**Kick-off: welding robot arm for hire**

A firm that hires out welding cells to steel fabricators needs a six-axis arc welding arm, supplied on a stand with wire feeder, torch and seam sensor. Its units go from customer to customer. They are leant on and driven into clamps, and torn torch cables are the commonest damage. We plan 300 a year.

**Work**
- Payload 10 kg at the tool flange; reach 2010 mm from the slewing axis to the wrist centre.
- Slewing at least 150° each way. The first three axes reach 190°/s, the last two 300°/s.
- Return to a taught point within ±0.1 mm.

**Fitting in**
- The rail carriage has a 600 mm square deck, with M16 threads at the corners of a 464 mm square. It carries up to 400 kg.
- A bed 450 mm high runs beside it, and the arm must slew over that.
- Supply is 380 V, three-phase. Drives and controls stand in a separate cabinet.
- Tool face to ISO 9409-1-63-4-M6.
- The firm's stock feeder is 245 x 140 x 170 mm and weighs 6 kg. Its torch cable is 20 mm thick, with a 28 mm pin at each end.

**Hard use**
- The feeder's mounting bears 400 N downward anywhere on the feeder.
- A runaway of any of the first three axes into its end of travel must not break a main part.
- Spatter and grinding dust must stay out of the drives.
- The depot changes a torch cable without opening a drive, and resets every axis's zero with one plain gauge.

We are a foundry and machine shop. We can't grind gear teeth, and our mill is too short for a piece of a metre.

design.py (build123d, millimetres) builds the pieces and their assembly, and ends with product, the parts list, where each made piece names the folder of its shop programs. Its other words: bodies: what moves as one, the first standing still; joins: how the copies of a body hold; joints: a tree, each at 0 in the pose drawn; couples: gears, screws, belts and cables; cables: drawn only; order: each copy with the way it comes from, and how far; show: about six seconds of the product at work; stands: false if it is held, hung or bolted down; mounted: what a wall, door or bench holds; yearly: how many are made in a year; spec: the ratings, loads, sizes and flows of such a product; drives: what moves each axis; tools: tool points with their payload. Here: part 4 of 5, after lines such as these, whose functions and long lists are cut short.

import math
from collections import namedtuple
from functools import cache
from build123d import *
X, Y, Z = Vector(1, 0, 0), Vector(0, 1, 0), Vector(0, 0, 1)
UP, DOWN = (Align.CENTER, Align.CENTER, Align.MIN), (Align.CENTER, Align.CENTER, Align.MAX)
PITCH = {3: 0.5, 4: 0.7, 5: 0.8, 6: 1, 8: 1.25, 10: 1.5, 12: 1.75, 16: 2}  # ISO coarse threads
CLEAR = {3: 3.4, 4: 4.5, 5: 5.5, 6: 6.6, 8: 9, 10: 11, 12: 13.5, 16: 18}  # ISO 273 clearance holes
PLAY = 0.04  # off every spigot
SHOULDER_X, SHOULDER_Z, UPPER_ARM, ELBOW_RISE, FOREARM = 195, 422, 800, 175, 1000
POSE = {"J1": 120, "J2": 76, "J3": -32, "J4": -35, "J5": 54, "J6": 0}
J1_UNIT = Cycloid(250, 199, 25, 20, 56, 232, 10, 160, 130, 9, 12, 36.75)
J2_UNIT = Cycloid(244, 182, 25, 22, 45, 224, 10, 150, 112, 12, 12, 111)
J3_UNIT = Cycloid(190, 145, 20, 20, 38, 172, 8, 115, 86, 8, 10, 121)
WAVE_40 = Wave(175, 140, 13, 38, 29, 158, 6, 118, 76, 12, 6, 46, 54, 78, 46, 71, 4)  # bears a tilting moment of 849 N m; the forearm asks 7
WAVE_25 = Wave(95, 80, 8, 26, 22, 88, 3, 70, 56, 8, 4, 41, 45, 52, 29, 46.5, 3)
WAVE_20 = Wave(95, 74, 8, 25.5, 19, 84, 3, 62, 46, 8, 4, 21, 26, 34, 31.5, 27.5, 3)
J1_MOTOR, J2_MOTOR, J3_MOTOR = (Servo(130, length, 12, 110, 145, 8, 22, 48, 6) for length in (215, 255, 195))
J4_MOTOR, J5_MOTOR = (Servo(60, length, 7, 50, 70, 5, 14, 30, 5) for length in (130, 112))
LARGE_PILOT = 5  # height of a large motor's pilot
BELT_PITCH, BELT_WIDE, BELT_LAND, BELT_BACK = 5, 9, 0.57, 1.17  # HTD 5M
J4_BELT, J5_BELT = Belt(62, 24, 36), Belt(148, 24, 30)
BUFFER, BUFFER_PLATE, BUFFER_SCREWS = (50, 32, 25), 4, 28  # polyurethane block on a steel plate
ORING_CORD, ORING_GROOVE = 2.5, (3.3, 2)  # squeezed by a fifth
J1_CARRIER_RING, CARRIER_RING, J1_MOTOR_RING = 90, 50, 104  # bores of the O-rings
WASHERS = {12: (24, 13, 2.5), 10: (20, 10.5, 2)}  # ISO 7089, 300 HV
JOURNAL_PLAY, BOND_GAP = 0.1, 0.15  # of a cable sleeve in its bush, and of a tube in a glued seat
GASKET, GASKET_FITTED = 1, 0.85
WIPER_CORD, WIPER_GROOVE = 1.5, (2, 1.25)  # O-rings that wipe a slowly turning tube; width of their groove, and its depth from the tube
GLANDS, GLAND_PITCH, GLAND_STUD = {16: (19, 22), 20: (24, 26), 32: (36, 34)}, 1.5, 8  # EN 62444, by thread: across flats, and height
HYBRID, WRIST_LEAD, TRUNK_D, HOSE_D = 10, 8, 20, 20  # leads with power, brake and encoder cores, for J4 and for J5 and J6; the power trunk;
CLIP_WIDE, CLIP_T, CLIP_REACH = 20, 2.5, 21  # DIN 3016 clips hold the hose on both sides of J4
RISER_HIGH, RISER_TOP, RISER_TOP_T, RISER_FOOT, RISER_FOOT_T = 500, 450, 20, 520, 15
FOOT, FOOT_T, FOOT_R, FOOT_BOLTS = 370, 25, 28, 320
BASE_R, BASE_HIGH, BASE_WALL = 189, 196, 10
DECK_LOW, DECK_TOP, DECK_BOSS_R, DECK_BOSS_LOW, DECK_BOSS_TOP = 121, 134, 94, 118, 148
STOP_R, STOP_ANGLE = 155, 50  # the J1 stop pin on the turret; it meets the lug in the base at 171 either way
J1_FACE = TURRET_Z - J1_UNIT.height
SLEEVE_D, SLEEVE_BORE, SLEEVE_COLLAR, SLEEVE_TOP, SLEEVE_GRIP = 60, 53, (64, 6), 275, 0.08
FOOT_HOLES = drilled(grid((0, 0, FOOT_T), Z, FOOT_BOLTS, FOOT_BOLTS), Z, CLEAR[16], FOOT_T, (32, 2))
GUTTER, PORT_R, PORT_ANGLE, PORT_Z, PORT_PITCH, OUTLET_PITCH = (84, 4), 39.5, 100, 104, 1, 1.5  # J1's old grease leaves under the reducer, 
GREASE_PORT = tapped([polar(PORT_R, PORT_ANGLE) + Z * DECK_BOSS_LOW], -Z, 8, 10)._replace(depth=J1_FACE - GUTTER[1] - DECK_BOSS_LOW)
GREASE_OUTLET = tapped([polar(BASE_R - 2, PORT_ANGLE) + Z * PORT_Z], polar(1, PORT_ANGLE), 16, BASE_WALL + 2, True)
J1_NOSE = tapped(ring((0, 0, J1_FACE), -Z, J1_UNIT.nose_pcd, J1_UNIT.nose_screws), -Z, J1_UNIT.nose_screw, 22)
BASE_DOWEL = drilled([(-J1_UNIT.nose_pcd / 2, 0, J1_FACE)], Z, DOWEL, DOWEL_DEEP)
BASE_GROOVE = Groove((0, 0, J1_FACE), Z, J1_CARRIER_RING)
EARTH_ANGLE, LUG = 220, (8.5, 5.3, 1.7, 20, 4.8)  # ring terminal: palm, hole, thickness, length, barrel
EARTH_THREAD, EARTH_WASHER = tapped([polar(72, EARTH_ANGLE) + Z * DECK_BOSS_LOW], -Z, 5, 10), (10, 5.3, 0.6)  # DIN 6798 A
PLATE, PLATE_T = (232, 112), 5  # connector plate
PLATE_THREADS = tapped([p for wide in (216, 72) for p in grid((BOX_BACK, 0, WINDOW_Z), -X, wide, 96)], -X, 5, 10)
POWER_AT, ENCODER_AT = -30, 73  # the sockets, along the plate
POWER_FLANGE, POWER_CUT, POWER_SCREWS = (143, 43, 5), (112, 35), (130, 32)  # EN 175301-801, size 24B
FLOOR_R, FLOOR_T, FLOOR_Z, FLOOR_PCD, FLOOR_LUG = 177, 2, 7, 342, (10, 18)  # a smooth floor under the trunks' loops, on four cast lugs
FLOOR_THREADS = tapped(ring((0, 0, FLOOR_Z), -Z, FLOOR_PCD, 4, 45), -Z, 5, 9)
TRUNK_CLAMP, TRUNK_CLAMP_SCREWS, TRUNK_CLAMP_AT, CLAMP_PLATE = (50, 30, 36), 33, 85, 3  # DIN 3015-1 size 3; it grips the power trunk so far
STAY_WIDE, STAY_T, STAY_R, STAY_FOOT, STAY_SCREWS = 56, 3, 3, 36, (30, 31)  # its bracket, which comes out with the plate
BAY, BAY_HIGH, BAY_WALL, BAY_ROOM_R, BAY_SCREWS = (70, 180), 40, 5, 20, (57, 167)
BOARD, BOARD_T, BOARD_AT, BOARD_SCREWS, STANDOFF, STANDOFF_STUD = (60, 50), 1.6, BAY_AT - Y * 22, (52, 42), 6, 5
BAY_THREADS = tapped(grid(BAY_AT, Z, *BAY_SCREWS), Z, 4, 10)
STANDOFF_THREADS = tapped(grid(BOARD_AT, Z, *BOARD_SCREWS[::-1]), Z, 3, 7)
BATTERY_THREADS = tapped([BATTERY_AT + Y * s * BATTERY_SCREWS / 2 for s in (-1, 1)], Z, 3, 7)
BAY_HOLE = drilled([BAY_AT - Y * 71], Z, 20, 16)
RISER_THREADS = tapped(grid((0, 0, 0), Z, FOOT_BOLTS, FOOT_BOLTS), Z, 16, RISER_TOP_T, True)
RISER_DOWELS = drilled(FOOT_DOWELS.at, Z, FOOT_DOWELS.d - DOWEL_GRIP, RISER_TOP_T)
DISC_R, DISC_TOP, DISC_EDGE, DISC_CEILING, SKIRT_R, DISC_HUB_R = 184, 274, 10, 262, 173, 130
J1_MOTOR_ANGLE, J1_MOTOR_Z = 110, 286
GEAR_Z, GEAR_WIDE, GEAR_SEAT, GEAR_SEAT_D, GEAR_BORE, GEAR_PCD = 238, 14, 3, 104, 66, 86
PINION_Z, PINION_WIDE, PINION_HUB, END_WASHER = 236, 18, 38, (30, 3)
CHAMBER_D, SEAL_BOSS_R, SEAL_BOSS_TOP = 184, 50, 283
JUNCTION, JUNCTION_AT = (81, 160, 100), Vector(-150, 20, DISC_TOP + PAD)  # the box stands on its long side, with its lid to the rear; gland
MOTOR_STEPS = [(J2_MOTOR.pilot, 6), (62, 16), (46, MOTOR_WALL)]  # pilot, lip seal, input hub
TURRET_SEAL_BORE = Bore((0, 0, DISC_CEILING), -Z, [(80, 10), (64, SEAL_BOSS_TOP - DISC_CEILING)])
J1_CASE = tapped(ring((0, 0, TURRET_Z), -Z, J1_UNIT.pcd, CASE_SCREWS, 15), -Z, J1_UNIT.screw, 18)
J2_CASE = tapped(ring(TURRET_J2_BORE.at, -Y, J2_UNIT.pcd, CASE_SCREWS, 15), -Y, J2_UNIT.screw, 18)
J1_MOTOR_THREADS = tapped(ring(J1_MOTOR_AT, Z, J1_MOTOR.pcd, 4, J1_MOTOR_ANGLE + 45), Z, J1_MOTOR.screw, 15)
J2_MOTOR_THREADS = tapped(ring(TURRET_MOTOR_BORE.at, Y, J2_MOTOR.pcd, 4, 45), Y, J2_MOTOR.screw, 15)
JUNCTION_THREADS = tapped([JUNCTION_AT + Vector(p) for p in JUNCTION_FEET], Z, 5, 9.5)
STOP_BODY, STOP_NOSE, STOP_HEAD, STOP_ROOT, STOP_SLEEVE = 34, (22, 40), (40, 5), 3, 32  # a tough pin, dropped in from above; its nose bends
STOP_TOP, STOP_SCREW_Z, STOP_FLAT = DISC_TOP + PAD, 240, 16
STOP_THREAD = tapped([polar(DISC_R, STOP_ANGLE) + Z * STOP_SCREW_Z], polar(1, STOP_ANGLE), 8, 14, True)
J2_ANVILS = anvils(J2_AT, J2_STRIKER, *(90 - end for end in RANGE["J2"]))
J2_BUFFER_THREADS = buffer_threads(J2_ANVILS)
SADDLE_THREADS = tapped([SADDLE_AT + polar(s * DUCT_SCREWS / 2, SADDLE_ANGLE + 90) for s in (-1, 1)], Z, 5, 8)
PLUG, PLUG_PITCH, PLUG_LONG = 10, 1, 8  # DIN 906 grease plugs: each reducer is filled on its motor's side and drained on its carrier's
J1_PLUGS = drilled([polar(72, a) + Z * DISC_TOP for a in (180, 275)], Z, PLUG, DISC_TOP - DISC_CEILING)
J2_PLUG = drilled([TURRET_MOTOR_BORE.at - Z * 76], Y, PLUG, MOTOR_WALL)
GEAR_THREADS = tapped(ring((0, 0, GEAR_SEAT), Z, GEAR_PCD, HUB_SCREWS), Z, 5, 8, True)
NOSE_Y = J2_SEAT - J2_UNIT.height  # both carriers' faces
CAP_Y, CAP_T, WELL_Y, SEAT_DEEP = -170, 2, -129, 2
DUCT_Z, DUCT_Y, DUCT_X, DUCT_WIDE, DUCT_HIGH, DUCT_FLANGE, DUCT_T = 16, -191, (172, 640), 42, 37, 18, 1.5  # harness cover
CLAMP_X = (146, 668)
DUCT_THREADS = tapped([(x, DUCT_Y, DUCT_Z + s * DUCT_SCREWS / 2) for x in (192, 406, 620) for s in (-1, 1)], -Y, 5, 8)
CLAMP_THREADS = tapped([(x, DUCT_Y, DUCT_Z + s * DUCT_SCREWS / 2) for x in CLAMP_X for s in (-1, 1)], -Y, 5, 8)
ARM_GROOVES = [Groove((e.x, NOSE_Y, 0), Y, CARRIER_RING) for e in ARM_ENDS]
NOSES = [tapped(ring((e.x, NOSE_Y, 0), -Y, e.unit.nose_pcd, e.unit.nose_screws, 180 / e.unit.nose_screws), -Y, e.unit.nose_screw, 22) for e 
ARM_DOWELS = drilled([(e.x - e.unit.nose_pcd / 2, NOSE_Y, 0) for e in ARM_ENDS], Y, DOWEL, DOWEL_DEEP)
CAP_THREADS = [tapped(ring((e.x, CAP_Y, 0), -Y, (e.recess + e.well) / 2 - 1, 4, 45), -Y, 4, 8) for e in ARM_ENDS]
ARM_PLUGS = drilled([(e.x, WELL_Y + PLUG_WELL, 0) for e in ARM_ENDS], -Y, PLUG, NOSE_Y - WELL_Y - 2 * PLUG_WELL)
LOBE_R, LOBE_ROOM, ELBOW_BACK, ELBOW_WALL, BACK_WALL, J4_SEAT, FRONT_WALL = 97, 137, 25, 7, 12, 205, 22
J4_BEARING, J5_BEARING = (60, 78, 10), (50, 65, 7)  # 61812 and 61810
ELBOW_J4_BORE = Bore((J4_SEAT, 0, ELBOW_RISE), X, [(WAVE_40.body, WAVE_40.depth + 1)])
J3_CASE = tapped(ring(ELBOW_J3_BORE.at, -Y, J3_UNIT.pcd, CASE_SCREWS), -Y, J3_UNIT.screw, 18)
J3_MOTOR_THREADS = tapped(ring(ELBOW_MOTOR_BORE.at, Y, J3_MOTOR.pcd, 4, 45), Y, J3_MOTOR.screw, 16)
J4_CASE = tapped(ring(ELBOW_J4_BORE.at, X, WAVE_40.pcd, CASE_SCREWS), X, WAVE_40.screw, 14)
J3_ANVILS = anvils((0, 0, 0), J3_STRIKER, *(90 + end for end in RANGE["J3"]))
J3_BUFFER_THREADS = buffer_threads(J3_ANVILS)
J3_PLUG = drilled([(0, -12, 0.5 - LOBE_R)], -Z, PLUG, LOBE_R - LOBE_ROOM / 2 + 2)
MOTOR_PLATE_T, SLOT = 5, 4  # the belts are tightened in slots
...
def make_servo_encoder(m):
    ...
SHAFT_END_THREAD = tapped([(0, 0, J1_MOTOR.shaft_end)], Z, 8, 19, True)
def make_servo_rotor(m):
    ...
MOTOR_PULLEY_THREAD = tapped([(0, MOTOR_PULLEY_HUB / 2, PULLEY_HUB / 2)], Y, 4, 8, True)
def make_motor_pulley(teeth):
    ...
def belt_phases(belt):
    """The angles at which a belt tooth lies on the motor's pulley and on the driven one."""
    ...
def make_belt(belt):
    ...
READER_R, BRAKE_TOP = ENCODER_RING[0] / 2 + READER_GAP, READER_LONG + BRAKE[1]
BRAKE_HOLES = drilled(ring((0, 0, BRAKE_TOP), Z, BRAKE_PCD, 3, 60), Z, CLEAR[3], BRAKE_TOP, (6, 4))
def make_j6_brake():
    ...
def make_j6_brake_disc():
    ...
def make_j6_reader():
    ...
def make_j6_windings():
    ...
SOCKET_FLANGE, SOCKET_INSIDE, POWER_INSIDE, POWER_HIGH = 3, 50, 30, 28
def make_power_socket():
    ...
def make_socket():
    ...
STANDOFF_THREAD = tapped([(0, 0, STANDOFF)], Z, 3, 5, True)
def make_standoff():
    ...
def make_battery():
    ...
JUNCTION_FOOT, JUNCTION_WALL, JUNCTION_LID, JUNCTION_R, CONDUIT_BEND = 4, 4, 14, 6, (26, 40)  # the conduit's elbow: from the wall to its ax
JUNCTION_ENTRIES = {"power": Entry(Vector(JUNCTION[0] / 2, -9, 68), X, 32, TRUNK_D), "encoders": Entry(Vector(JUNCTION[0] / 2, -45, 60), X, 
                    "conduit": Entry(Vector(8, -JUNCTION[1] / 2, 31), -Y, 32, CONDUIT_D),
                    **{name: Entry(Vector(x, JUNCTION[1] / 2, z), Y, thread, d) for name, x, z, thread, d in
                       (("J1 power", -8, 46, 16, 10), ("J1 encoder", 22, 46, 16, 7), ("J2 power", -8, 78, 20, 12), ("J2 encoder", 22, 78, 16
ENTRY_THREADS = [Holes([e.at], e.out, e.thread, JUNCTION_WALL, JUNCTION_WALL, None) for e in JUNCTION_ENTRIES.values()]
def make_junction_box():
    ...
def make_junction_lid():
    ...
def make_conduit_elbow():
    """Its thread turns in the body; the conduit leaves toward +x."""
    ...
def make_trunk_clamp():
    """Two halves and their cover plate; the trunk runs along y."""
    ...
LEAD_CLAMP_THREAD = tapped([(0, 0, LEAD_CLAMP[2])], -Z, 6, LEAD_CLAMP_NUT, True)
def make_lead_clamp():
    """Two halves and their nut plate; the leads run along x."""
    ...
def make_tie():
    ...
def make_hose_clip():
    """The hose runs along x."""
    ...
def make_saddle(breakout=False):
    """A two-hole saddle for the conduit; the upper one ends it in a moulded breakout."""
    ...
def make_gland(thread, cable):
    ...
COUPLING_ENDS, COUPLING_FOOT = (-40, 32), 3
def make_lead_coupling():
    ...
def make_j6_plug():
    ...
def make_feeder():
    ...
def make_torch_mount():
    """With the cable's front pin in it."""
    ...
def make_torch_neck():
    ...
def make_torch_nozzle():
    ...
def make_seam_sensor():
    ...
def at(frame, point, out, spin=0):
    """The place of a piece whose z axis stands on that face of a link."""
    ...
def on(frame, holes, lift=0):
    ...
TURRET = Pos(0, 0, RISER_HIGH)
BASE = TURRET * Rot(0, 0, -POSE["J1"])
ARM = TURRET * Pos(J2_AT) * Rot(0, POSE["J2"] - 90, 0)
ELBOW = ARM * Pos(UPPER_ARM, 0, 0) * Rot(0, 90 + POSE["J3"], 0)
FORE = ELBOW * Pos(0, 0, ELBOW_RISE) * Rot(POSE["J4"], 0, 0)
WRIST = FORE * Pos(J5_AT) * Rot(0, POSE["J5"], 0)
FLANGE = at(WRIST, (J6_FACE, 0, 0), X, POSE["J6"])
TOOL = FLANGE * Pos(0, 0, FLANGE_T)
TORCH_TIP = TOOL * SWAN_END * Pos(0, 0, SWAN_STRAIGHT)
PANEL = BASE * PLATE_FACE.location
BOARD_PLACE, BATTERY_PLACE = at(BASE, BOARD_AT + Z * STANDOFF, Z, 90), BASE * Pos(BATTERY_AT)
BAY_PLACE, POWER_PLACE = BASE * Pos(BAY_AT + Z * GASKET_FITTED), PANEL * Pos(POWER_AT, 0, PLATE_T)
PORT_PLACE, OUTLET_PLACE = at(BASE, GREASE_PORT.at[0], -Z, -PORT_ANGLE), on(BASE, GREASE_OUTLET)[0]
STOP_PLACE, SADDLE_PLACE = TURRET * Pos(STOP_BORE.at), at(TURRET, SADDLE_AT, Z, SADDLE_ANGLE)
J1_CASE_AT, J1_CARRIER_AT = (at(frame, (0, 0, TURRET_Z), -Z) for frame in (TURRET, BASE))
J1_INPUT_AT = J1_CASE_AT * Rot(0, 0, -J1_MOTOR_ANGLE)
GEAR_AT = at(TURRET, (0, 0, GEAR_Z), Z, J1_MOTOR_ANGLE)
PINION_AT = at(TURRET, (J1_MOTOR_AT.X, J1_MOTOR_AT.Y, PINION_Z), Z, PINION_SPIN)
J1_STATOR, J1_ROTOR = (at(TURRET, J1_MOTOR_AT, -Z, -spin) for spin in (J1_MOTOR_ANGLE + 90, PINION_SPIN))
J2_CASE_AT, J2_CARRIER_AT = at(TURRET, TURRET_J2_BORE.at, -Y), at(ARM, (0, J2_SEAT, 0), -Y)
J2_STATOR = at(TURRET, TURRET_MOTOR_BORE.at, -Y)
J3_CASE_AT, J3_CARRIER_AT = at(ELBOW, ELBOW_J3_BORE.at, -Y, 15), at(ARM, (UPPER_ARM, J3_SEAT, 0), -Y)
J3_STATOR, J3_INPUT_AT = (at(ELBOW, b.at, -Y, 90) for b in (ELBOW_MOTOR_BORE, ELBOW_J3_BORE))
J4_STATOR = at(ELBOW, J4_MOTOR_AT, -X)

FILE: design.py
J4_SPINS, J5_SPINS = [180 + a for a in belt_phases(J4_BELT)], belt_phases(J5_BELT)
J4_ROTOR = J4_STATOR * Rot(0, 0, J4_SPINS[0])
J4_BELT_AT = J4_STATOR * Pos(0, 0, ELBOW_BACK - J4_BELT_X) * Rot(0, 0, 180)
J4_DRIVER_AT = J4_ROTOR * Pos(0, 0, ELBOW_BACK - J4_PULLEY_AT)
J4_CASE_AT, J4_OUTPUT_AT = at(ELBOW, ELBOW_J4_BORE.at, X), at(FORE, (J4_SEAT, 0, 0), X)
J4_SHAFT_PLACE = at(ELBOW, (J4_SHAFT_AT, 0, ELBOW_RISE), -X, J4_SPINS[1] + 8 * 360 / J4_BELT.driven)
J4_INPUT_AT = J4_SHAFT_PLACE * Pos(0, 0, -WAVE_40.hub_end) * Rot(180, 0, 0)
J4_BEARING_AT = J4_SHAFT_PLACE * Pos(0, 0, J4_SHOULDER)
HATCH_PLACE, LID_PLACE = at(ELBOW, HATCH_AT + Y * GASKET_FITTED, Y), at(ELBOW, (HOOD_BACK - GASKET_FITTED - LID_T, 0, 0), X)
COUPLING_PLACE, J6_PLUG_PLACE = at(ELBOW, COUPLING_AT, -X), at(FORE, J6_PLUG_AT, Y)
COLLAR_AT = at(ELBOW, HOOD_BORE.at, -X)
FEEDER_AT = ELBOW * Pos(FEEDER_X, 0, FEEDER_Z)
J5_PLATE_AT = FORE * J5_MOTOR_PLANE
J5_STATOR, J5_ROTOR = (J5_PLATE_AT * Rot(0, 0, spin) for spin in (180, J5_SPINS[0]))
J5_DRIVER_AT = J5_ROTOR * Pos(0, 0, MOTOR_PLATE_T)
J5_BELT_AT = J5_PLATE_AT * Pos(0, 0, -FORK_SIDE - J5_BELT_Y)
J5_CASE_AT, J5_OUTPUT_AT = at(FORE, (FOREARM, J5_FACE - WAVE_20.height, 0), Y), at(WRIST, (0, J5_FACE - WAVE_20.height, 0), Y)
J5_PULLEY_PLACE = at(FORE, (FOREARM, J5_HUB_Y, 0), -Y, J5_SPINS[1] - J5_BELT_ANGLE)
J5_INPUT_AT = J5_PULLEY_PLACE * Pos(0, 0, -WAVE_20.hub_end) * Rot(180, 0, 0) * Rot(0, 0, 30)
J5_BEARING_AT = at(WRIST, (0, EAR_FACES[1] - J5_BEARING[2], 0), Y)
J6_AXIS = at(WRIST, WRIST_BORE.at, X)
J6_CASE_AT = J6_AXIS * Rot(0, 0, 15)
J6_SHAFT_PLACE = at(WRIST, (J6_HUB_X, 0, 0), -X)
J6_BRAKE_AT, J6_STATOR_AT = at(WRIST, (J6_BACK_X, 0, 0), -X), at(WRIST, (STATOR_X, 0, 0), X)
SENSOR_AT = TOOL * SENSOR_FRAME
EARTH_LUGS = [at(BASE, EARTH_THREAD.at[0], -Z, -EARTH_ANGLE), on(PANEL, PLATE_EARTH)[0]]
WRIST_LUG_PLACE = at(WRIST, WRIST_EARTH.at[0] + X * SMALL_EARTH_WASHER[2], X, WRIST_EARTH_ANGLE + 90)
JUNCTION_PLACE, TRUNK_CLAMP_PLACE = TURRET * Pos(JUNCTION_AT), at(PANEL, (POWER_AT, STAY_SHELF, -TRUNK_CLAMP_AT), -Y)
ENTRY_PLACES = {name: at(JUNCTION_PLACE, e.at, e.out) for name, e in JUNCTION_ENTRIES.items()}
J4_AXIS, EXIT_PLACE, LEAD_CLAMP_PLACE = ELBOW * Pos(0, 0, ELBOW_RISE), at(FORE, (FORK_ROOT, 0, 0), X), at(FORE, LEAD_CLAMP_AT, -Y)
J6_BUSH_PLACE = at(WRIST, (DRUM_FLOOR, 0, 0), -X)
CLIP_PLACES = [on(ELBOW, ELBOW_CLIP)[0] * Rot(0, 0, ELBOW_CLIP_ANGLE + 180), on(FORE, FORK_CLIP)[0]]
CAP, BUTTON, GRUB = "ISO4762", "ISO7380", "ISO4026"

# name: standard, length, body, frame, the threads that they go into, grip
# Cap screws are grade 12.9. They are set with thread locker, which also seals the through threads; the three earth screws have toothed lock washers instead.
SCREWS = {
    "Foot screw": (CAP, 40, "base", BASE, [RISER_THREADS], FOOT_T - FOOT_HOLES.sink[1]),
    "Connector plate screw": (CAP, 12, "base", BASE, [PLATE_THREADS], PLATE_T + GASKET_FITTED),
    "Socket screw": (CAP, 8, "base", PANEL, [SOCKET_THREADS], SOCKET_FLANGE),
    "Power socket screw": (CAP, 10, "base", PANEL, [POWER_THREADS], POWER_FLANGE[2]),
    "Board screw": (CAP, 6, "base", BASE, [STANDOFF_THREADS], STANDOFF + BOARD_T),
    "Battery screw": (CAP, 8, "base", BASE, [BATTERY_THREADS], 3),
    "Battery cover screw": (CAP, 40, "base", BASE, [BAY_THREADS], GASKET_FITTED + BAY_HIGH - BAY_HOLES.sink[1]),
    "Earth screw": (CAP, 10, "base", BASE, [EARTH_THREAD], LUG[2] + EARTH_WASHER[2]),
    "Plate earth screw": (CAP, 8, "base", PANEL, [PLATE_EARTH], LUG[2] + EARTH_WASHER[2]),
    "Floor screw": (BUTTON, 10, "base", BASE, [FLOOR_THREADS], FLOOR_T),
    "Trunk bracket screw": (CAP, 8, "base", PANEL, [STAY_THREADS], STAY_T),
    "Trunk clamp screw": (CAP, 45, "base", PANEL, [TRUNK_CLAMP_THREADS], TRUNK_CLAMP[2] + CLAMP_PLATE),
    "J1 carrier screw": (CAP, 45, "base", BASE, [J1_NOSE], J1_FACE - DECK_BOSS_LOW),
    "J1 case screw": (CAP, 40, "turret", TURRET, [J1_CASE], J1_UNIT.thick),
    "Centre gear screw": (CAP, 18, "J1 input", GEAR_AT, [GEAR_THREADS], GEAR_WIDE - GEAR_SEAT),
    "Pinion screw": (BUTTON, 20, "J1 rotor", J1_ROTOR, [SHAFT_END_THREAD], J1_MOTOR_Z - J1_MOTOR.shaft_end - PINION_Z + END_WASHER[1]),
    "J1 motor screw": (CAP, 25, "turret", TURRET, [J1_MOTOR_THREADS], J1_MOTOR.thick),
    "Junction box screw": (CAP, 12, "turret", TURRET, [JUNCTION_THREADS], JUNCTION_FOOT),
    "Saddle screw": (BUTTON, 8, "turret", TURRET, [SADDLE_THREADS], DUCT_T),
    "Stop set screw": (GRUB, 10, "turret", TURRET, [STOP_THREAD], STOP_R + STOP_FLAT + 10 - DISC_R),
    "J2 buffer screw": (CAP, 16, "turret", TURRET, J2_BUFFER_THREADS, BUFFER_PLATE),
    "J3 buffer screw": (CAP, 16, "elbow", ELBOW, J3_BUFFER_THREADS, BUFFER_PLATE),
    "J2 case screw": (CAP, 40, "turret", TURRET, [J2_CASE], J2_UNIT.thick),
    "J2 motor screw": (CAP, 25, "turret", TURRET, [J2_MOTOR_THREADS], J2_MOTOR.thick),
    "J2 input screw": (CAP, 30, "J2 rotor", J2_STATOR, [SHAFT_END_THREAD], DRAW_GRIP + SEAL_RING[2]),
    "J3 input screw": (CAP, 30, "J3 rotor", J3_STATOR, [SHAFT_END_THREAD], DRAW_GRIP + SEAL_RING[2]),
    "J2 carrier screw": (CAP, 45, "upper arm", ARM, NOSES[:1], NOSE_Y - WELL_Y + WASHERS[J2_UNIT.nose_screw][2]),
    "J3 carrier screw": (CAP, 45, "upper arm", ARM, NOSES[1:], NOSE_Y - WELL_Y + WASHERS[J3_UNIT.nose_screw][2]),
    "Cap screw": (BUTTON, 8, "upper arm", ARM, CAP_THREADS, CAP_T),
    "Harness screw": (BUTTON, 8, "upper arm", ARM, [DUCT_THREADS, CLAMP_THREADS], DUCT_T),
    "J3 case screw": (CAP, 35, "elbow", ELBOW, [J3_CASE], J3_UNIT.thick),
    "J3 motor screw": (CAP, 25, "elbow", ELBOW, [J3_MOTOR_THREADS], J3_MOTOR.thick),
    "J4 case screw": (CAP, 25, "elbow", ELBOW, [J4_CASE], WAVE_40.thick),
    "J4 shaft screw": (CAP, 10, "J4 input", J4_SHAFT_PLACE, [J4_HUB_THREADS], J4_SHAFT_FLANGE[1]),
    "J4 motor set screw": (GRUB, 6, "J4 rotor", J4_DRIVER_AT, [MOTOR_PULLEY_THREAD], -1),
    "J4 motor screw": (CAP, 12, "elbow", J4_STATOR, [SMALL_MOTOR_THREADS], J4_MOTOR.thick),
    "J4 plate screw": (CAP, 16, "elbow", ELBOW, [J4_PLATE_THREADS], MOTOR_PLATE_T),
    "Elbow cover screw": (CAP, 45, "elbow", ELBOW, [HOOD_THREADS], HOOD_DEEP - HOOD_HOLES.sink[1]),
    "Collar screw": (CAP, 14, "elbow", ELBOW, [COLLAR_THREADS], COLLAR[1]),
    "Belt lid screw": (BUTTON, 10, "elbow", ELBOW, [LID_THREADS], GASKET_FITTED + LID_T),
    "Hatch screw": (BUTTON, 12, "elbow", ELBOW, [HATCH_THREADS], GASKET_FITTED + HATCH_T),
    "Coupling screw": (CAP, 10, "elbow", ELBOW, [COUPLING_THREADS], COUPLING_FOOT),
    "Elbow clip screw": (CAP, 12, "elbow", ELBOW, [ELBOW_CLIP], CLIP_T),
    "Feeder bracket screw": (CAP, 20, "elbow", ELBOW, [BRACKET_THREADS], BRACKET_T),
    "Feeder screw": (CAP, 30, "elbow", ELBOW, [FEEDER_THREADS], INSULATOR_WASHER + BRACKET_T + INSULATOR[1]),
    "J4 hub screw": (CAP, 20, "forearm", FORE, [J4_NOSE], HUB_WEB),
    "Neck screw": (CAP, 25, "forearm", FORE, [HUB_THREADS], NECK_FLANGE_T),
    "Fork screw": (CAP, 25, "forearm", FORE, [FORK_THREADS], NECK_FLANGE_T),
    "J5 case screw": (CAP, 14, "forearm", FORE, [J5_CASE], WAVE_20.thick),
    "J5 pulley screw": (CAP, 16, "J5 input", J5_PULLEY_PLACE, [SMALL_HUB_THREADS], J5_PULLEY_LONG),
    "J5 motor set screw": (GRUB, 6, "J5 rotor", J5_DRIVER_AT, [MOTOR_PULLEY_THREAD], -1),
    "J5 motor screw": (CAP, 12, "forearm", J5_PLATE_AT, [SMALL_MOTOR_THREADS], J5_MOTOR.thick),
    "J5 plate screw": (CAP, 12, "forearm", FORE, [J5_PLATE_THREADS], MOTOR_PLATE_T),
    "Trunnion screw": (CAP, 12, "forearm", FORE, [TRUNNION_THREADS], TRUNNION_FLANGE[1]),
    "J6 plug screw": (CAP, 8, "forearm", FORE, [J6_PLUG_THREADS], COUPLING_FOOT),
    "Lead clamp screw": (CAP, 50, "forearm", LEAD_CLAMP_PLACE, [LEAD_CLAMP_THREAD], LEAD_CLAMP[2] + LEAD_CLAMP_HOLE.depth),
    "Fork clip screw": (CAP, 10, "forearm", FORE, [FORK_CLIP], CLIP_T),
    "Belt cover screw": (CAP, 30, "forearm", FORE, [COVER_THREADS[-1]], GASKET_FITTED + BELT_COVER.grip),
    "Cable cover screw": (CAP, 16, "forearm", FORE, [COVER_THREADS[1]], GASKET_FITTED + CABLE_COVER.grip),
    "J5 output screw": (CAP, 16, "wrist", WRIST, [J5_NOSE], EAR_SEAT - J5_FACE),
    "Wrist earth screw": (CAP, 8, "wrist", WRIST, [WRIST_EARTH], SMALL_EARTH_WASHER[2] + SMALL_LUG[2]),
    "J6 brake screw": (CAP, 20, "wrist", J6_CASE_AT, [BRAKE_THREADS], BRAKE_TOP - BRAKE_HOLES.sink[1]),
    "J6 case screw": (CAP, 14, "wrist", WRIST, [J6_CASE], WAVE_25.thick),
    "J6 shaft screw": (CAP, 45, "J6 rotor", J6_SHAFT_PLACE, [J6_HUB_THREADS], J6_SHAFT_LONG),
    "Tool flange screw": (CAP, 16, "flange", FLANGE, [J6_NOSE], FLANGE_T - FLANGE_HOLES.sink[1]),
    "Torch screw": (CAP, 25, "flange", FLANGE, [FLANGE_THREADS], MOUNT_GRIP),
    "Sensor bracket screw": (CAP, 16, "flange", TOOL, [MOUNT_THREADS], SENSOR_PLATE_T),
    "Sensor screw": (CAP, 14, "flange", SENSOR_AT, [SENSOR_THREADS], SENSOR_PLATE_T),
}


def screws(name):
    standard, long, _, frame, patterns, grip = SCREWS[name]
    return [place * make_screw(standard, holes.d, long) for holes in patterns for place in on(frame, holes, grip)]


def dowels(frame, holes, long, out):
    """Dowels that stand so far out of those holes."""
    return [place * make_dowel(round(holes.d), long) for place in on(frame, holes, out - long)]


def plugs(frame, *patterns):
    return [place * make_grease_plug() for holes in patterns for place in on(frame, holes)]


def o_rings(frame, *grooves):
    return [at(frame, Vector(g.at) - g.out * ORING_GROOVE[1] / 2, g.out) * make_o_ring(g.ring) for g in grooves]


def washers(frame, holes):
    washer = make_ring(*WASHERS[holes.d])
    return [place * washer for place in on(frame, holes, NOSE_Y - WELL_Y)]


def glands(*names):
    return [ENTRY_PLACES[name] * make_gland(JUNCTION_ENTRIES[name].thread, JUNCTION_ENTRIES[name].cable) for name in names]


GASKET_SINK = (GASKET - GASKET_FITTED) / 2

if __name__ == "__main__":
    side_gasket, insulating_washer, sealing_ring = make_side_gasket(), make_ring(INSULATOR[0], CLEAR[6], INSULATOR_WASHER), make_ring(*SEAL_RING)
    earth_washer = make_ring(*EARTH_WASHER)
    assembly = Compound(children=[
        BASE * Pos(0, 0, -RISER_HIGH) * make_riser_foot(),  # Riser foot-1
        BASE * Pos(0, 0, RISER_FOOT_T - RISER_HIGH) * make_riser_column(),  # Riser column-1
        BASE * make_riser_top(),  # Riser top-1
        *dowels(BASE, RISER_DOWELS, 24, 12),  # Foot dowel
        BASE * make_base(),  # Base-1
        at(BASE, (0, 0, FLOOR_Z), -Z) * make_base_floor(),  # Base floor-1
        PANEL * Pos(0, 0, GASKET_SINK - GASKET) * make_plate_gasket(),  # Plate gasket-1
        PANEL * make_connector_plate(),  # Connector plate-1
        POWER_PLACE * make_power_socket(),  # Power socket-1

        on(PANEL, SOCKET_HOLE)[0] * make_socket(),  # Encoder socket-1
        PANEL * make_trunk_bracket(),  # Trunk bracket-1
        TRUNK_CLAMP_PLACE * make_trunk_clamp(),  # Trunk clamp-1
        *[place * make_standoff() for place in on(BASE, STANDOFF_THREADS)],  # Standoff
        BOARD_PLACE * make_battery_board(),  # Battery board-1
        BATTERY_PLACE * make_battery(),  # Encoder battery-1
        on(BASE, BAY_HOLE)[0] * make_grommet(*BATTERY_GROMMET),  # Battery grommet-1
        BAY_PLACE * Pos(0, 0, GASKET_SINK - GASKET) * make_battery_gasket(),  # Battery gasket-1
        BAY_PLACE * make_battery_cover(),  # Battery cover-1
        PORT_PLACE * make_grease_elbow(),  # Grease elbow-1
        OUTLET_PLACE * make_grease_outlet(),  # Grease outlet-1
        BASE * Pos(0, 0, DECK_BOSS_LOW) * make_j1_sleeve(),  # J1 sleeve-1
        at(BASE, (0, 0, DECK_BOSS_LOW - SLEEVE_COLLAR[1]), -Z) * make_guide(*SLEEVE_GUARD),  # Sleeve guard-1
        TURRET * Pos(0, 0, SEAL_BOSS_TOP) * make_grommet(*TRUNK_GROMMET),  # Trunk grommet-1
        J1_CASE_AT * make_cycloid_case(J1_UNIT),  # J1 reducer case-1
        J1_CARRIER_AT * make_cycloid_carrier(J1_UNIT),  # J1 reducer carrier-1
        J1_CARRIER_AT * make_cycloid_discs(J1_UNIT),  # J1 reducer discs-1
        J1_INPUT_AT * make_j1_input(),  # J1 reducer input-1
        J1_CASE_AT * Pos(0, 0, ORING_GROOVE[1] / 2) * make_o_ring(case_ring(J1_UNIT)),  # J1 O-ring-1
        *o_rings(BASE, BASE_GROOVE),  # J1 carrier O-ring
        *[place * make_earth_lug(*LUG) for place in EARTH_LUGS],  # Earth lug
        *[place * Pos(0, 0, LUG[2]) * earth_washer for place in EARTH_LUGS],  # Earth washer
        *dowels(BASE, BASE_DOWEL, 16, 8),  # J1 dowel
        GEAR_AT * make_centre_gear(),  # Centre gear-1
        TURRET * make_turret(),  # Turret-1
        at(TURRET, (0, 0, DISC_CEILING + TURRET_SEAL_BORE.steps[0][1]), -Z) * make_lip_seal(SLEEVE_D, 80, 8),  # J1 lip seal-1
        STOP_PLACE * make_stop_pin(),  # Stop pin-1
        STOP_PLACE * Pos(0, 0, -STOP_NOSE[1]) * make_ring(STOP_SLEEVE, STOP_NOSE[0] + BOND_GAP, STOP_NOSE[1] - STOP_ROOT),  # Stop sleeve-1
        *[frame * face.location * make_buffer() for frame, faces in ((TURRET, J2_ANVILS), (ELBOW, J3_ANVILS)) for face in faces],  # Buffer
        *plugs(TURRET, J1_PLUGS, J2_PLUG) + plugs(ARM, ARM_PLUGS) + plugs(ELBOW, J3_PLUG),  # Grease plug
        J1_STATOR * Pos(0, 0, LARGE_PILOT + ORING_GROOVE[1] / 2) * make_o_ring(J1_MOTOR_RING),  # J1 motor O-ring-1
        J1_STATOR * make_servo_housing(J1_MOTOR),  # J1 motor housing-1
        J1_STATOR * make_servo_windings(J1_MOTOR),  # J1 motor stator-1
        J1_STATOR * make_servo_brake(J1_MOTOR),  # J1 motor brake-1
        J1_STATOR * make_servo_encoder(J1_MOTOR),  # J1 motor encoder-1
        J1_ROTOR * make_servo_rotor(J1_MOTOR),  # J1 motor rotor-1
        *[place * make_key(J1_MOTOR.key) for place in (J1_ROTOR, J2_STATOR, J3_STATOR)],  # Large key
        PINION_AT * make_j1_pinion(),  # J1 pinion-1
        PINION_AT * Pos(0, 0, -END_WASHER[1]) * make_ring(END_WASHER[0], 8.4, END_WASHER[1]),  # End washer-1
        JUNCTION_PLACE * make_junction_box(),  # Junction box-1
        JUNCTION_PLACE * make_junction_lid(),  # Junction lid-1
        *glands("power"),  # Trunk gland
        *glands("encoders", "J2 power"),  # Large gland
        *glands("J1 encoder", "J2 encoder"),  # Encoder gland
        ENTRY_PLACES["conduit"] * make_conduit_elbow(),  # Conduit elbow-1
        J2_CASE_AT * make_cycloid_case(J2_UNIT),  # J2 reducer case-1
        J2_CARRIER_AT * make_cycloid_carrier(J2_UNIT),  # J2 reducer carrier-1
        J2_CARRIER_AT * make_cycloid_discs(J2_UNIT),  # J2 reducer discs-1
        J2_CASE_AT * make_cycloid_input(J2_UNIT),  # J2 reducer input-1
        J2_CASE_AT * Pos(0, 0, ORING_GROOVE[1] / 2) * make_o_ring(case_ring(J2_UNIT)),  # J2 O-ring-1
        *[place * Pos(0, 0, MOTOR_STEPS[1][1] - 7) * make_lip_seal(40, 62, 7) for place in (J2_STATOR, J3_STATOR)],  # Input lip seal
        *[on(place, SHAFT_END_THREAD, DRAW_GRIP)[0] * sealing_ring for place in (J2_STATOR, J3_STATOR)],  # Sealing ring
        J2_STATOR * make_servo_housing(J2_MOTOR),  # J2 motor housing-1
        J2_STATOR * make_servo_windings(J2_MOTOR),  # J2 motor stator-1
        J2_STATOR * make_servo_brake(J2_MOTOR),  # J2 motor brake-1
        J2_STATOR * make_servo_encoder(J2_MOTOR),  # J2 motor encoder-1
        J2_STATOR * make_servo_rotor(J2_MOTOR),  # J2 motor rotor-1
        ARM * make_upper_arm(),  # Upper arm-1
        *dowels(ARM, ARM_DOWELS, 16, 8),  # Arm dowel
        *o_rings(ARM, *ARM_GROOVES),  # Carrier O-ring
        *washers(ARM, NOSES[0]),  # J2 washer
        *washers(ARM, NOSES[1]),  # J3 washer
        at(ARM, (0, CAP_Y, 0), -Y) * make_shoulder_cap(),  # Shoulder cap-1
        at(ARM, (UPPER_ARM, CAP_Y, 0), -Y) * make_elbow_cap(),  # Elbow cap-1
        at(ARM, (DUCT_X[0], DUCT_Y, DUCT_Z), -Y) * make_harness_cover(),  # Harness cover-1
        *[place * make_saddle() for place in (at(ARM, (CLAMP_X[0], DUCT_Y, DUCT_Z), -Y), SADDLE_PLACE)],  # Conduit saddle
        at(ARM, (CLAMP_X[1], DUCT_Y, DUCT_Z), -Y) * make_saddle(True),  # Harness breakout-1
        J3_CASE_AT * make_cycloid_case(J3_UNIT),  # J3 reducer case-1
        J3_CARRIER_AT * make_cycloid_carrier(J3_UNIT),  # J3 reducer carrier-1
        J3_CARRIER_AT * make_cycloid_discs(J3_UNIT),  # J3 reducer discs-1
        J3_INPUT_AT * make_cycloid_input(J3_UNIT),  # J3 reducer input-1
        J3_CASE_AT * Pos(0, 0, ORING_GROOVE[1] / 2) * make_o_ring(case_ring(J3_UNIT)),  # J3 O-ring-1
        ELBOW * make_elbow_housing(),  # Elbow housing-1
        J3_STATOR * make_servo_housing(J3_MOTOR),  # J3 motor housing-1
        J3_STATOR * make_servo_windings(J3_MOTOR),  # J3 motor stator-1
        J3_STATOR * make_servo_brake(J3_MOTOR),  # J3 motor brake-1
        J3_STATOR * make_servo_encoder(J3_MOTOR),  # J3 motor encoder-1
        J3_STATOR * make_servo_rotor(J3_MOTOR),  # J3 motor rotor-1
        J4_CASE_AT * make_wave_housing(WAVE_40),  # J4 reducer housing-1
        J4_OUTPUT_AT * make_wave_output(WAVE_40),  # J4 reducer output-1
        J4_INPUT_AT * make_wave_input(WAVE_40),  # J4 reducer input-1
        J4_SHAFT_PLACE * make_j4_shaft(),  # J4 shaft-1
        J4_BEARING_AT * make_bearing_ring(J4_BEARING, True),  # J4 bearing outer ring-1
        J4_BEARING_AT * make_bearing_ring(J4_BEARING, False),  # J4 bearing inner ring-1
        J4_STATOR * make_servo_housing(J4_MOTOR),  # J4 motor housing-1
        J4_STATOR * make_servo_windings(J4_MOTOR),  # J4 motor stator-1
        J4_STATOR * make_servo_brake(J4_MOTOR),  # J4 motor brake-1
        J4_STATOR * make_servo_encoder(J4_MOTOR),  # J4 motor encoder-1
        J4_ROTOR * make_servo_rotor(J4_MOTOR),  # J4 motor rotor-1
        *[place * make_key(J4_MOTOR.key) for place in (J4_ROTOR, J5_ROTOR)],  # Small key
        J4_DRIVER_AT * make_motor_pulley(J4_BELT.driver),  # J4 motor pulley-1
        J4_STATOR * make_j4_motor_plate(),  # J4 motor plate-1
        J4_BELT_AT * make_belt(J4_BELT),  # J4 belt-1
        HATCH_PLACE * Pos(0, 0, GASKET_SINK - GASKET) * make_hatch_gasket(),  # Hatch gasket-1
        HATCH_PLACE * make_plug_hatch(),  # Plug hatch-1
        *[on(HATCH_PLACE, GLAND_THREAD)[0] * make_gland(GLAND_THREAD.d, HYBRID)] + glands("J1 power"),  # Cable gland
        *dowels(ELBOW, HOOD_DOWELS, 16, 8),  # Cover dowel
        at(ELBOW, (ELBOW_BACK + GASKET_SINK - GASKET, 0, 0), X) * make_elbow_gasket(),  # Elbow gasket-1
        ELBOW * make_elbow_cover(),  # Elbow cover-1
        LID_PLACE * Pos(0, 0, LID_T - GASKET_SINK) * make_lid_gasket(),  # Lid gasket-1
        LID_PLACE * make_belt_lid(),  # Belt lid-1
        COLLAR_AT * make_sleeve_collar(),  # Sleeve collar-1
        at(COLLAR_AT, (0, 0, J4_SLEEVE_ROOT), -Z) * make_j4_sleeve(),  # J4 sleeve-1
        *dowels(COLLAR_AT, COLLAR_PIN_HOLE, SLEEVE_PIN[1], 0.2),  # Sleeve pin
        J4_AXIS * make_torch_liner(),  # Torch liner-1
        COLLAR_AT * Pos(0, 0, COLLAR_BACK) * make_grommet(*COLLAR_GROMMET),  # Collar grommet-1
        *[at(J4_AXIS, (x, 0, -LINER_DROP), X) * make_tie() for x in TIE_AT],  # Lead tie
        *[place * make_hose_clip() for place in CLIP_PLACES],  # Hose clip
        ELBOW * make_feeder_bracket(),  # Feeder bracket-1
        COUPLING_PLACE * make_lead_coupling(),  # Lead coupling-1
        *[place * make_insulator() for place in on(ELBOW, FEEDER_THREADS)],  # Insulator
        *[place * insulating_washer for place in on(ELBOW, SHELF_HOLES)],  # Insulating washer
        FEEDER_AT * make_feeder(),  # Wire feeder-1
        FORE * make_j4_hub(),  # J4 hub-1
        at(FORE, (HUB_FACE + 0.5, 0, 0), X) * make_bush(*J4_BUSH),  # J4 bush-1
        *dowels(FORE, HUB_DOWEL, 16, 8) + dowels(FORE, FORK_DOWEL, 16, 8),  # Neck dowel
        FORE * make_neck(),  # Neck-1
        FORE * make_fork(),  # Fork-1
        EXIT_PLACE * make_guide(*TORCH_GROMMET),  # Torch grommet-1
        EXIT_PLACE * make_liner_bush(),  # Liner bush-1
        EXIT_PLACE * Pos(0, 0, LINER_WIPER_Z) * make_o_ring(LINER[0], WIPER_CORD),  # Liner O-ring-1
        LEAD_CLAMP_PLACE * make_lead_clamp(),  # Lead clamp-1
        J5_CASE_AT * make_wave_housing(WAVE_20),  # J5 reducer housing-1
        J5_OUTPUT_AT * make_wave_output(WAVE_20),  # J5 reducer output-1
        J5_INPUT_AT * make_wave_input(WAVE_20),  # J5 reducer input-1
        J5_PULLEY_PLACE * make_j5_pulley(),  # J5 pulley-1
        J5_STATOR * make_servo_housing(J5_MOTOR),  # J5 motor housing-1
        J5_STATOR * make_servo_windings(J5_MOTOR),  # J5 motor stator-1
        J5_STATOR * make_servo_brake(J5_MOTOR),  # J5 motor brake-1
        J5_STATOR * make_servo_encoder(J5_MOTOR),  # J5 motor encoder-1
        J5_ROTOR * make_servo_rotor(J5_MOTOR),  # J5 motor rotor-1
        J5_DRIVER_AT * make_motor_pulley(J5_BELT.driver),  # J5 motor pulley-1
        J5_PLATE_AT * make_j5_motor_plate(),  # J5 motor plate-1
        J5_BELT_AT * make_belt(J5_BELT),  # J5 belt-1
        *[at(FORE, (0, y, 0), -Y) * side_gasket for y in (GASKET_SINK - FORK_SIDE, COVER_FACE + GASKET_SINK)],  # Side gasket
        FORE * make_belt_cover(),  # Belt cover-1
        FORE * make_cable_cover(),  # Cable cover-1
        at(FORE, FORK_TRUNNION_BORE.at, Y) * make_trunnion(),  # Trunnion-1
        J6_PLUG_PLACE * make_j6_plug(),  # J6 plug-1
        J5_BEARING_AT * make_bearing_ring(J5_BEARING, True),  # J5 bearing outer ring-1
        J5_BEARING_AT * make_bearing_ring(J5_BEARING, False),  # J5 bearing inner ring-1
        WRIST * make_wrist_body(),  # Wrist body-1
        J6_BUSH_PLACE * make_j6_bush(),  # J6 bush-1
        J6_BUSH_PLACE * Pos(0, 0, J6_WIPER_Z) * make_o_ring(J6_SLEEVE[0], WIPER_CORD),  # J6 sleeve O-ring-1
        on(WRIST, WRIST_EARTH)[0] * make_ring(*SMALL_EARTH_WASHER),  # Wrist earth washer-1
        WRIST_LUG_PLACE * make_earth_lug(*SMALL_LUG),  # Wrist earth lug-1
        at(WRIST, (0, EAR_CAP_Y, 0), Y) * Cylinder((EAR_CAP[0] + 0.3) / 2, EAR_CAP[1], align=UP),  # Ear cap-1
        J6_BRAKE_AT * make_j6_brake(),  # J6 brake-1
        J6_BRAKE_AT * make_j6_brake_disc(),  # J6 brake disc-1
        J6_BRAKE_AT * make_j6_reader(),  # J6 encoder reader-1
        J6_SHAFT_PLACE * Pos(0, 0, RING_Z) * make_ring(*ENCODER_RING),  # J6 encoder ring-1
        J6_STATOR_AT * make_ring(STATOR[0] - PLAY, *STATOR[1:]),  # J6 motor stator-1
        J6_STATOR_AT * make_j6_windings(),  # J6 motor windings-1
        J6_SHAFT_PLACE * Pos(0, 0, ROTOR_Z) * make_ring(*ROTOR),  # J6 motor rotor-1
        J6_SHAFT_PLACE * make_j6_shaft(),  # J6 shaft-1
        J6_CASE_AT * make_wave_housing(WAVE_25),  # J6 reducer housing-1
        J6_AXIS * Rot(0, 0, POSE["J6"] + 22.5) * make_wave_output(WAVE_25),  # J6 reducer output-1
        J6_AXIS * Rot(0, 0, 30) * make_wave_input(WAVE_25),  # J6 reducer input-1
        FLANGE * make_tool_flange(),  # Tool flange-1
        at(FLANGE, (0, 0, J6_SLEEVE_SEAT), -Z) * make_j6_sleeve(),  # J6 sleeve-1
        *dowels(TOOL, MOUNT_DOWEL, 12, 6),  # Torch dowel
        TOOL * make_torch_mount(),  # Torch mount-1
        TOOL * make_torch_neck(),  # Torch neck-1
        TORCH_TIP * make_torch_nozzle(),  # Torch nozzle-1
        TOOL * make_sensor_bracket(),  # Sensor bracket-1
        SENSOR_AT * make_seam_sensor(),  # Seam sensor-1
        *screws("Foot screw"),  # Foot screw
        *screws("Connector plate screw"),  # Connector plate screw
        *screws("Socket screw"),  # Socket screw
        *screws("Power socket screw"),  # Power socket screw
        *screws("Board screw"),  # Board screw
        *screws("Battery screw"),  # Battery screw
        *screws("Battery cover screw"),  # Battery cover screw
        *screws("Earth screw"),  # Earth screw
        *screws("Plate earth screw"),  # Plate earth screw
        *screws("Floor screw"),  # Floor screw
        *screws("Trunk bracket screw"),  # Trunk bracket screw
        *screws("Trunk clamp screw"),  # Trunk clamp screw
        *screws("J1 carrier screw"),  # J1 carrier screw
        *screws("J1 case screw"),  # J1 case screw
        *screws("Centre gear screw"),  # Centre gear screw
        *screws("Pinion screw"),  # Pinion screw
        *screws("J1 motor screw"),  # J1 motor screw
        *screws("Junction box screw"),  # Junction box screw
        *screws("Saddle screw"),  # Saddle screw
        *screws("Stop set screw"),  # Stop set screw
        *screws("J2 buffer screw"),  # J2 buffer screw
        *screws("J3 buffer screw"),  # J3 buffer screw
        *screws("J2 case screw"),  # J2 case screw
        *screws("J2 motor screw"),  # J2 motor screw
        *screws("J2 input screw"),  # J2 input screw
        *screws("J3 input screw"),  # J3 input screw
        *screws("J2 carrier screw"),  # J2 carrier screw
        *screws("J3 carrier screw"),  # J3 carrier screw
        *screws("Cap screw"),  # Cap screw
        *screws("Harness screw"),  # Harness screw
        *screws("J3 case screw"),  # J3 case screw
        *screws("J3 motor screw"),  # J3 motor screw
        *screws("J4 case screw"),  # J4 case screw
        *screws("J4 shaft screw"),  # J4 shaft screw
        *screws("J4 motor set screw"),  # J4 motor set screw
        *screws("J4 motor screw"),  # J4 motor screw
        *screws("J4 plate screw"),  # J4 plate screw
        *screws("Elbow cover screw"),  # Elbow cover screw
        *screws("Collar screw"),  # Collar screw
        *screws("Belt lid screw"),  # Belt lid screw
        *screws("Hatch screw"),  # Hatch screw
        *screws("Coupling screw"),  # Coupling screw
        *screws("Elbow clip screw"),  # Elbow clip screw
        *screws("Feeder bracket screw"),  # Feeder bracket screw
        *screws("Feeder screw"),  # Feeder screw
        *screws("J4 hub screw"),  # J4 hub screw
        *screws("Neck screw"),  # Neck screw
        *screws("Fork screw"),  # Fork screw
        *screws("J5 case screw"),  # J5 case screw
        *screws("J5 pulley screw"),  # J5 pulley screw
        *screws("J5 motor set screw"),  # J5 motor set screw
        *screws("J5 motor screw"),  # J5 motor screw
        *screws("J5 plate screw"),  # J5 plate screw
        *screws("Trunnion screw"),  # Trunnion screw
        *screws("J6 plug screw"),  # J6 plug screw
        *screws("Lead clamp screw"),  # Lead clamp screw
        *screws("Fork clip screw"),  # Fork clip screw
        *screws("Belt cover screw"),  # Belt cover screw
        *screws("Cable cover screw"),  # Cable cover screw
        *screws("J5 output screw"),  # J5 output screw
        *screws("Wrist earth screw"),  # Wrist earth screw
        *screws("J6 brake screw"),  # J6 brake screw
        *screws("J6 case screw"),  # J6 case screw
        *screws("J6 shaft screw"),  # J6 shaft screw
        *screws("Tool flange screw"),  # Tool flange screw
        *screws("Torch screw"),  # Torch screw
        *screws("Sensor bracket screw"),  # Sensor bracket screw
        *screws("Sensor screw"),  # Sensor screw
    ])


# ======== Product
ORANGE, DARK, BLACK = "#f0501c paint", "#22252b paint", "black paint"
IRON, CAST_AL, BAR_AL, PLATE_STEEL, GEAR_STEEL = "ductile iron", "aluminium A356", "aluminium 6061-T6", "mild steel S235", "case-hardening steel 16MnCr5"


def threads(*patterns, pitch=None):
    return [{"male": False, "d": h.d, "pitch": pitch or PITCH[h.d], "from": list(p), "to": list(p - h.out * h.thread)} for h in patterns for p in h.at]


def stud(d, pitch, long):
    return [{"male": True, "d": d, "pitch": pitch, "from": [0, 0, 0], "to": [0, 0, -long]}]


def made(name, material, finish):
    return {name: {"folder": name.lower().replace(" ", "_"), "material": material, "finish": finish}}


def bought(name, sold_as, material, finish, grams, tapped_holes=None, **more):
    return {name: {"bought": sold_as, "material": material, "finish": finish, "grams": round(grams, 1), **({"threads": tapped_holes} if tapped_holes else {}), **more}}


def servo(joint, m, sold_as, brake, grams):
    sold_as = f"AC servo motor {sold_as}, 400 V, with shaft seal, 24 V spring brake of {brake} N m and 23-bit multi-turn encoder"
    parts = [("housing", "aluminium", BLACK, 0.24), ("stator", "silicon steel and copper", "copper", 0.41), ("brake", "steel", "grey steel", 0.13), ("encoder", "glass-epoxy board", "green plastic", 0.02)]
    return {**{k: v for part, material, finish, share in parts for k, v in bought(f"{joint} motor {part}", sold_as, material, finish, share * grams).items()},
            **bought(f"{joint} motor rotor", sold_as, "steel with neodymium magnets", "bright steel", 0.2 * grams, threads(SHAFT_END_THREAD) if m.frame > 100 else None)}

def cycloid(joint, unit, sold_as, grams, input_grams):
    sold_as = f"two-stage cycloidal reducer {sold_as}, with angular contact main bearings and output seal"
    return {**bought(f"{joint} reducer case", sold_as, "alloy steel", DARK if unit is J1_UNIT else ORANGE, 0.42 * (grams - input_grams)),
            **bought(f"{joint} reducer carrier", sold_as, "alloy steel", "grey steel", 0.4 * (grams - input_grams), threads(cycloid_threads(unit))),
            **bought(f"{joint} reducer discs", sold_as, "bearing steel", "ground steel", 0.18 * (grams - input_grams)),
            **bought(f"{joint} reducer input", sold_as, "alloy steel", "bright steel", input_grams, threads(J1_INPUT_THREADS) if unit is J1_UNIT else None),
            f"{joint} O-ring": {"bought": f"ORING {case_ring(unit)}x{ORING_CORD}"}}


def wave(joint, unit, sold_as, grams):
    sold_as = f"strain wave reducer, sealed hollow unit {sold_as}, bore {unit.bore}, with crossed roller bearing"
    return {**bought(f"{joint} reducer housing", sold_as, "alloy steel", "grey steel" if joint == "J5" else ORANGE, grams[0], threads(BRAKE_THREADS) if unit is WAVE_25 else None),
            **bought(f"{joint} reducer output", sold_as, "bearing steel", "bright steel", grams[1], threads(wave_threads(unit)[0])),
            **bought(f"{joint} reducer input", sold_as, "alloy steel", "bright steel", grams[2], threads(wave_threads(unit)[1]))}


def bearing(joint, size, sold_as, grams):
    sold_as = f"thin section ball bearing {sold_as}-2RS, {size[0]} x {size[1]} x {size[2]}"
    return {**bought(f"{joint} bearing outer ring", sold_as, "bearing steel", "ground steel", 0.6 * grams), **bought(f"{joint} bearing inner ring", sold_as, "bearing steel", "ground steel", 0.4 * grams)}


def gland_piece(name, thread, cable, grams):
    return bought(name, f"cable gland M{thread} x {GLAND_PITCH}, {GLANDS[thread][0]} across flats, IP68, for {cable}", "PA6", "black plastic", grams, stud(thread, GLAND_PITCH, GLAND_STUD))


def belt_drive(joint, belt, grams):
    return {**bought(f"{joint} belt", f"timing belt HTD 5M, {BELT_WIDE} wide, endless, {belt.teeth * BELT_PITCH} long", "rubber", "black rubber", 0.15 * belt.teeth, flexible=True),
            **bought(f"{joint} motor pulley", f"timing pulley HTD 5M, {belt.driver} teeth, bore 14, keyway", "aluminium 6061", "aluminium", grams, threads(MOTOR_PULLEY_THREAD))}


J6_MOTOR = "frameless torque motor 76 x 18, bore 52, 1.1 N m, 340 W"
J6_BRAKE = "hollow spring-applied brake 0.6 N m, 24 V 5 W, bore 60, with a 450 lead and a plug 6 x 5"
J6_ENCODER = "multi-turn absolute ring encoder 66, bore 60, 18 bit, 5 V, with a 450 lead and a plug 10 x 5"
TORCH = "robot MIG torch 350 A, air-cooled, 22 deg neck, through-arm, with insulated collision mount and a 20 cable with 28 power pins"
JUNCTION_BOX = "die-cast junction box 160 x 100 x 81, IP65, with feet, tapped entries, earth terminal and plug-in terminals for 32 power and 36 signal cores"
PIECES = {
    **made("Riser foot", PLATE_STEEL, DARK), **made("Riser column", PLATE_STEEL, DARK), **made("Riser top", PLATE_STEEL, DARK),
    **made("Base", IRON, DARK), **made("Connector plate", PLATE_STEEL, DARK), **made("Plate gasket", "rubber NBR", "black rubber"),
    **made("Battery cover", CAST_AL, DARK), **made("Battery gasket", "rubber NBR", "black rubber"), **made("Stop pin", "alloy steel 42CrMo4", "blackened steel"),
    **made("Battery board", "FR4", "green"), **made("J1 sleeve", "steel C45", "blackened steel"), **made("Turret", IRON, ORANGE),
    **made("Centre gear", GEAR_STEEL, "steel"), **made("J1 pinion", GEAR_STEEL, "steel"), **made("Upper arm", CAST_AL, ORANGE),
    **made("Shoulder cap", "steel DC01", ORANGE), **made("Elbow cap", "steel DC01", ORANGE), **made("Harness cover", "steel DC01", ORANGE),
    **made("Elbow housing", CAST_AL, ORANGE), **made("Elbow cover", CAST_AL, ORANGE), **made("Elbow gasket", "rubber NBR", "black rubber"),
    **made("Belt lid", "steel DC01", ORANGE), **made("Lid gasket", "rubber NBR", "black rubber"), **made("Plug hatch", PLATE_STEEL, ORANGE), **made("Hatch gasket", "rubber NBR", "black rubber"),
    **made("J4 shaft", BAR_AL, "aluminium"), **made("J4 motor plate", PLATE_STEEL, "zinc steel"),
    **made("Sleeve collar", BAR_AL, "aluminium"), **made("J4 sleeve", "aluminium 6063-T6", "aluminium"), **made("Feeder bracket", PLATE_STEEL, BLACK),
    **made("J4 hub", BAR_AL, ORANGE), **made("Neck", CAST_AL, ORANGE), **made("Fork", CAST_AL, ORANGE),
    **made("J5 pulley", BAR_AL, "aluminium"), **made("J5 motor plate", PLATE_STEEL, "zinc steel"), **made("Side gasket", "rubber NBR", "black rubber"),
    **made("Belt cover", CAST_AL, ORANGE), **made("Cable cover", CAST_AL, ORANGE), **made("Trunnion", "steel C45", "blackened steel"),
    **made("Wrist body", CAST_AL, ORANGE), **made("J6 shaft", "steel C45", "blackened steel"), **made("J6 sleeve", "stainless steel 304", "stainless steel"),
    **made("J6 bush", "acetal (POM)", "black plastic"), **made("Tool flange", "steel C45", "nickel"), **made("Sensor bracket", "aluminium 5052-H32", BLACK),
    **made("Base floor", "steel DC01", "zinc steel"), **made("Trunk bracket", PLATE_STEEL, "zinc steel"), **made("Torch liner", "stainless steel 304", "stainless steel"), **made("Liner bush", "PTFE", "white plastic"),
    **servo("J1", J1_MOTOR, "130 flange, 2 kW, 6.4 N m, to 5000 rpm", 12, 9800), **servo("J2", J2_MOTOR, "130 flange, 3 kW, 14.3 N m, to 4000 rpm", 24, 13500),
    **servo("J3", J3_MOTOR, "130 flange, 1.5 kW, 4.8 N m, to 5000 rpm", 12, 8200),
    **servo("J4", J4_MOTOR, "60 flange, 400 W, 1.27 N m, to 6000 rpm", 1.3, 1700), **servo("J5", J5_MOTOR, "60 flange, 200 W, 0.64 N m, to 6000 rpm", 1.3, 1400),
    **cycloid("J1", J1_UNIT, "100C, hollow, 36.75 to 1, 980 N m", 19500, 1170), **cycloid("J2", J2_UNIT, "110E, 111 to 1, 1078 N m", 17400, 570), **cycloid("J3", J3_UNIT, "40E, 121 to 1, 412 N m", 9300, 550),
    **wave("J4", WAVE_40, "40, 80 to 1, 206 N m, tilting moment 849 N m", (4200, 1350, 650)), **wave("J5", WAVE_20, "20, 80 to 1, 34 N m", (938, 276, 120)), **wave("J6", WAVE_25, "25 with large bore, 50 to 1, 25 N m", (900, 280, 120)),
    **bearing("J4", J4_BEARING, 61812, 105), **bearing("J5", J5_BEARING, 61810, 51), **belt_drive("J4", J4_BELT, 42), **belt_drive("J5", J5_BELT, 42),
    **bought("J6 motor stator", J6_MOTOR, "laminated silicon steel", "steel", 230), **bought("J6 motor windings", J6_MOTOR, "copper, potted", "copper", 75),
    **bought("J6 motor rotor", J6_MOTOR, "steel ring with neodymium magnets", "nickel", 66),
    **bought("J6 brake", J6_BRAKE, "steel", "grey steel", 150), **bought("J6 brake disc", J6_BRAKE, "friction lining", "brown", 5),
    **bought("J6 encoder reader", J6_ENCODER, "glass-epoxy board, potted", "green plastic", 20), **bought("J6 encoder ring", J6_ENCODER, "magnetised steel", "black steel", 19),
    **bought("J1 lip seal", "rotary shaft seal 60 x 80 x 8, type A, nbr", "rubber", "black rubber", 39), **bought("Input lip seal", "rotary shaft seal 40 x 62 x 7, type A, fkm", "rubber FKM", "black rubber", 26),
    **bought("Large key", "shaft key, round ends, 6 x 6 x 28", "steel C45", "steel", 7.5), **bought("Small key", "shaft key, round ends, 5 x 5 x 20", "steel C45", "steel", 3.7),
    **bought("End washer", "shaft end washer 8.4 x 30 x 3", "steel", "black steel", 15), **bought("Sealing ring", "copper sealing ring 8 x 11.5 x 1, DIN 7603 A", "copper", "copper", 0.5),
    **bought("Stop sleeve", "polyurethane tube 32 x 22, 90 Shore A, 37 long", "polyurethane", "black plastic", 19),
    **bought("Buffer", "stop buffer 50 x 32 x 25, polyurethane 90 Shore A on a steel plate, for two M6", "polyurethane on steel", "black plastic", 80),
    **bought("J4 bush", "wrapped composite bush 45 x 50 x 15", "steel, lined with PTFE", "grey steel", 42), **bought("Ear cap", "sealing cap 60 x 2.5, nbr on steel", "rubber", "black rubber", 14),
    **bought("Torch grommet", "open grommet with a bell mouth, for a 48 hole, bore 38, 80 Shore A", "rubber NBR", "black rubber", 10), **bought("Sleeve guard", "open grommet with a bell mouth, for a 53 hole, bore 44, 80 Shore A", "rubber NBR", "black rubber", 12),
    **bought("Trunk grommet", "slit push-in grommet for a 64 hole, cables 20 and 12, flame-retardant", "silicone", "black rubber", 28), **bought("Battery grommet", "slit push-in grommet for a 20 hole, cable 4.5", "rubber", "black rubber", 3.7),
    **bought("Earth lug", "bare ring terminal 4 mm2, M5", "copper, tinned", "tin", 1.5), **bought("Earth washer", "toothed lock washer 5.3 x 10, DIN 6798 A", "spring steel", "zinc steel", 0.3),
    **bought("Grease elbow", "push-in elbow M8 x 1 for tube 8", "brass", "nickel", 20, stud(GREASE_PORT.d, PORT_PITCH, FITTING_STUD)),
    **bought("Grease outlet", "bulkhead fitting with taper thread M16 x 1.5 for tube 8, with screw cap", "brass", "nickel", 48, stud(GREASE_OUTLET.d, OUTLET_PITCH, BASE_WALL)),
    **bought("Grease plug", "taper screw plug DIN906 M10x1, steel, hexagon socket 5", "steel", "zinc steel", 4, stud(PLUG, PLUG_PITCH, PLUG_LONG)),
    **bought("Power socket", "modular panel connector size 24B, keyed, 500 V: 6 poles of 40 A, 16 of 16 A, 12 of 10 A, two earth terminals for 6 mm2, with gasket", "aluminium", "grey paint", 420),
    **bought("Encoder socket", "circular panel connector MS3100 28-15, 35 poles, keyed, with gasket and cable clamp", "aluminium", "nickel", 160),
    **bought("Standoff", "hexagon standoff M3 x 6, male and female, brass", "brass", "brass", 1.3, stud(3, PITCH[3], STANDOFF_STUD) + threads(STANDOFF_THREAD)),
    **bought("Encoder battery", "battery pack of two ER14505 primary cells with their diodes, 3.6 V 5.2 Ah, in a holder, with plug", "plastic", "black plastic", 50),
    **bought("Junction box", JUNCTION_BOX, "aluminium", BLACK, 900, threads(*ENTRY_THREADS, pitch=GLAND_PITCH)), **bought("Junction lid", JUNCTION_BOX, "aluminium", BLACK, 230),
    **bought("Conduit elbow", "swivel elbow M32 x 1.5 for corrugated conduit 34, IP66", "PA6", "black plastic", 48, stud(JUNCTION_ENTRIES["conduit"].thread, GLAND_PITCH, GLAND_STUD)),
    **bought("Trunk clamp", "cable clamp DIN 3015-1 size 3 for 20, two ribbed halves with cover plate", "PP", "green plastic", 60),
    **bought("Lead clamp", "twin cable clamp 2 x 8, two ribbed halves with nut plate M6", "PP", "green plastic", 34, threads(LEAD_CLAMP_THREAD)),
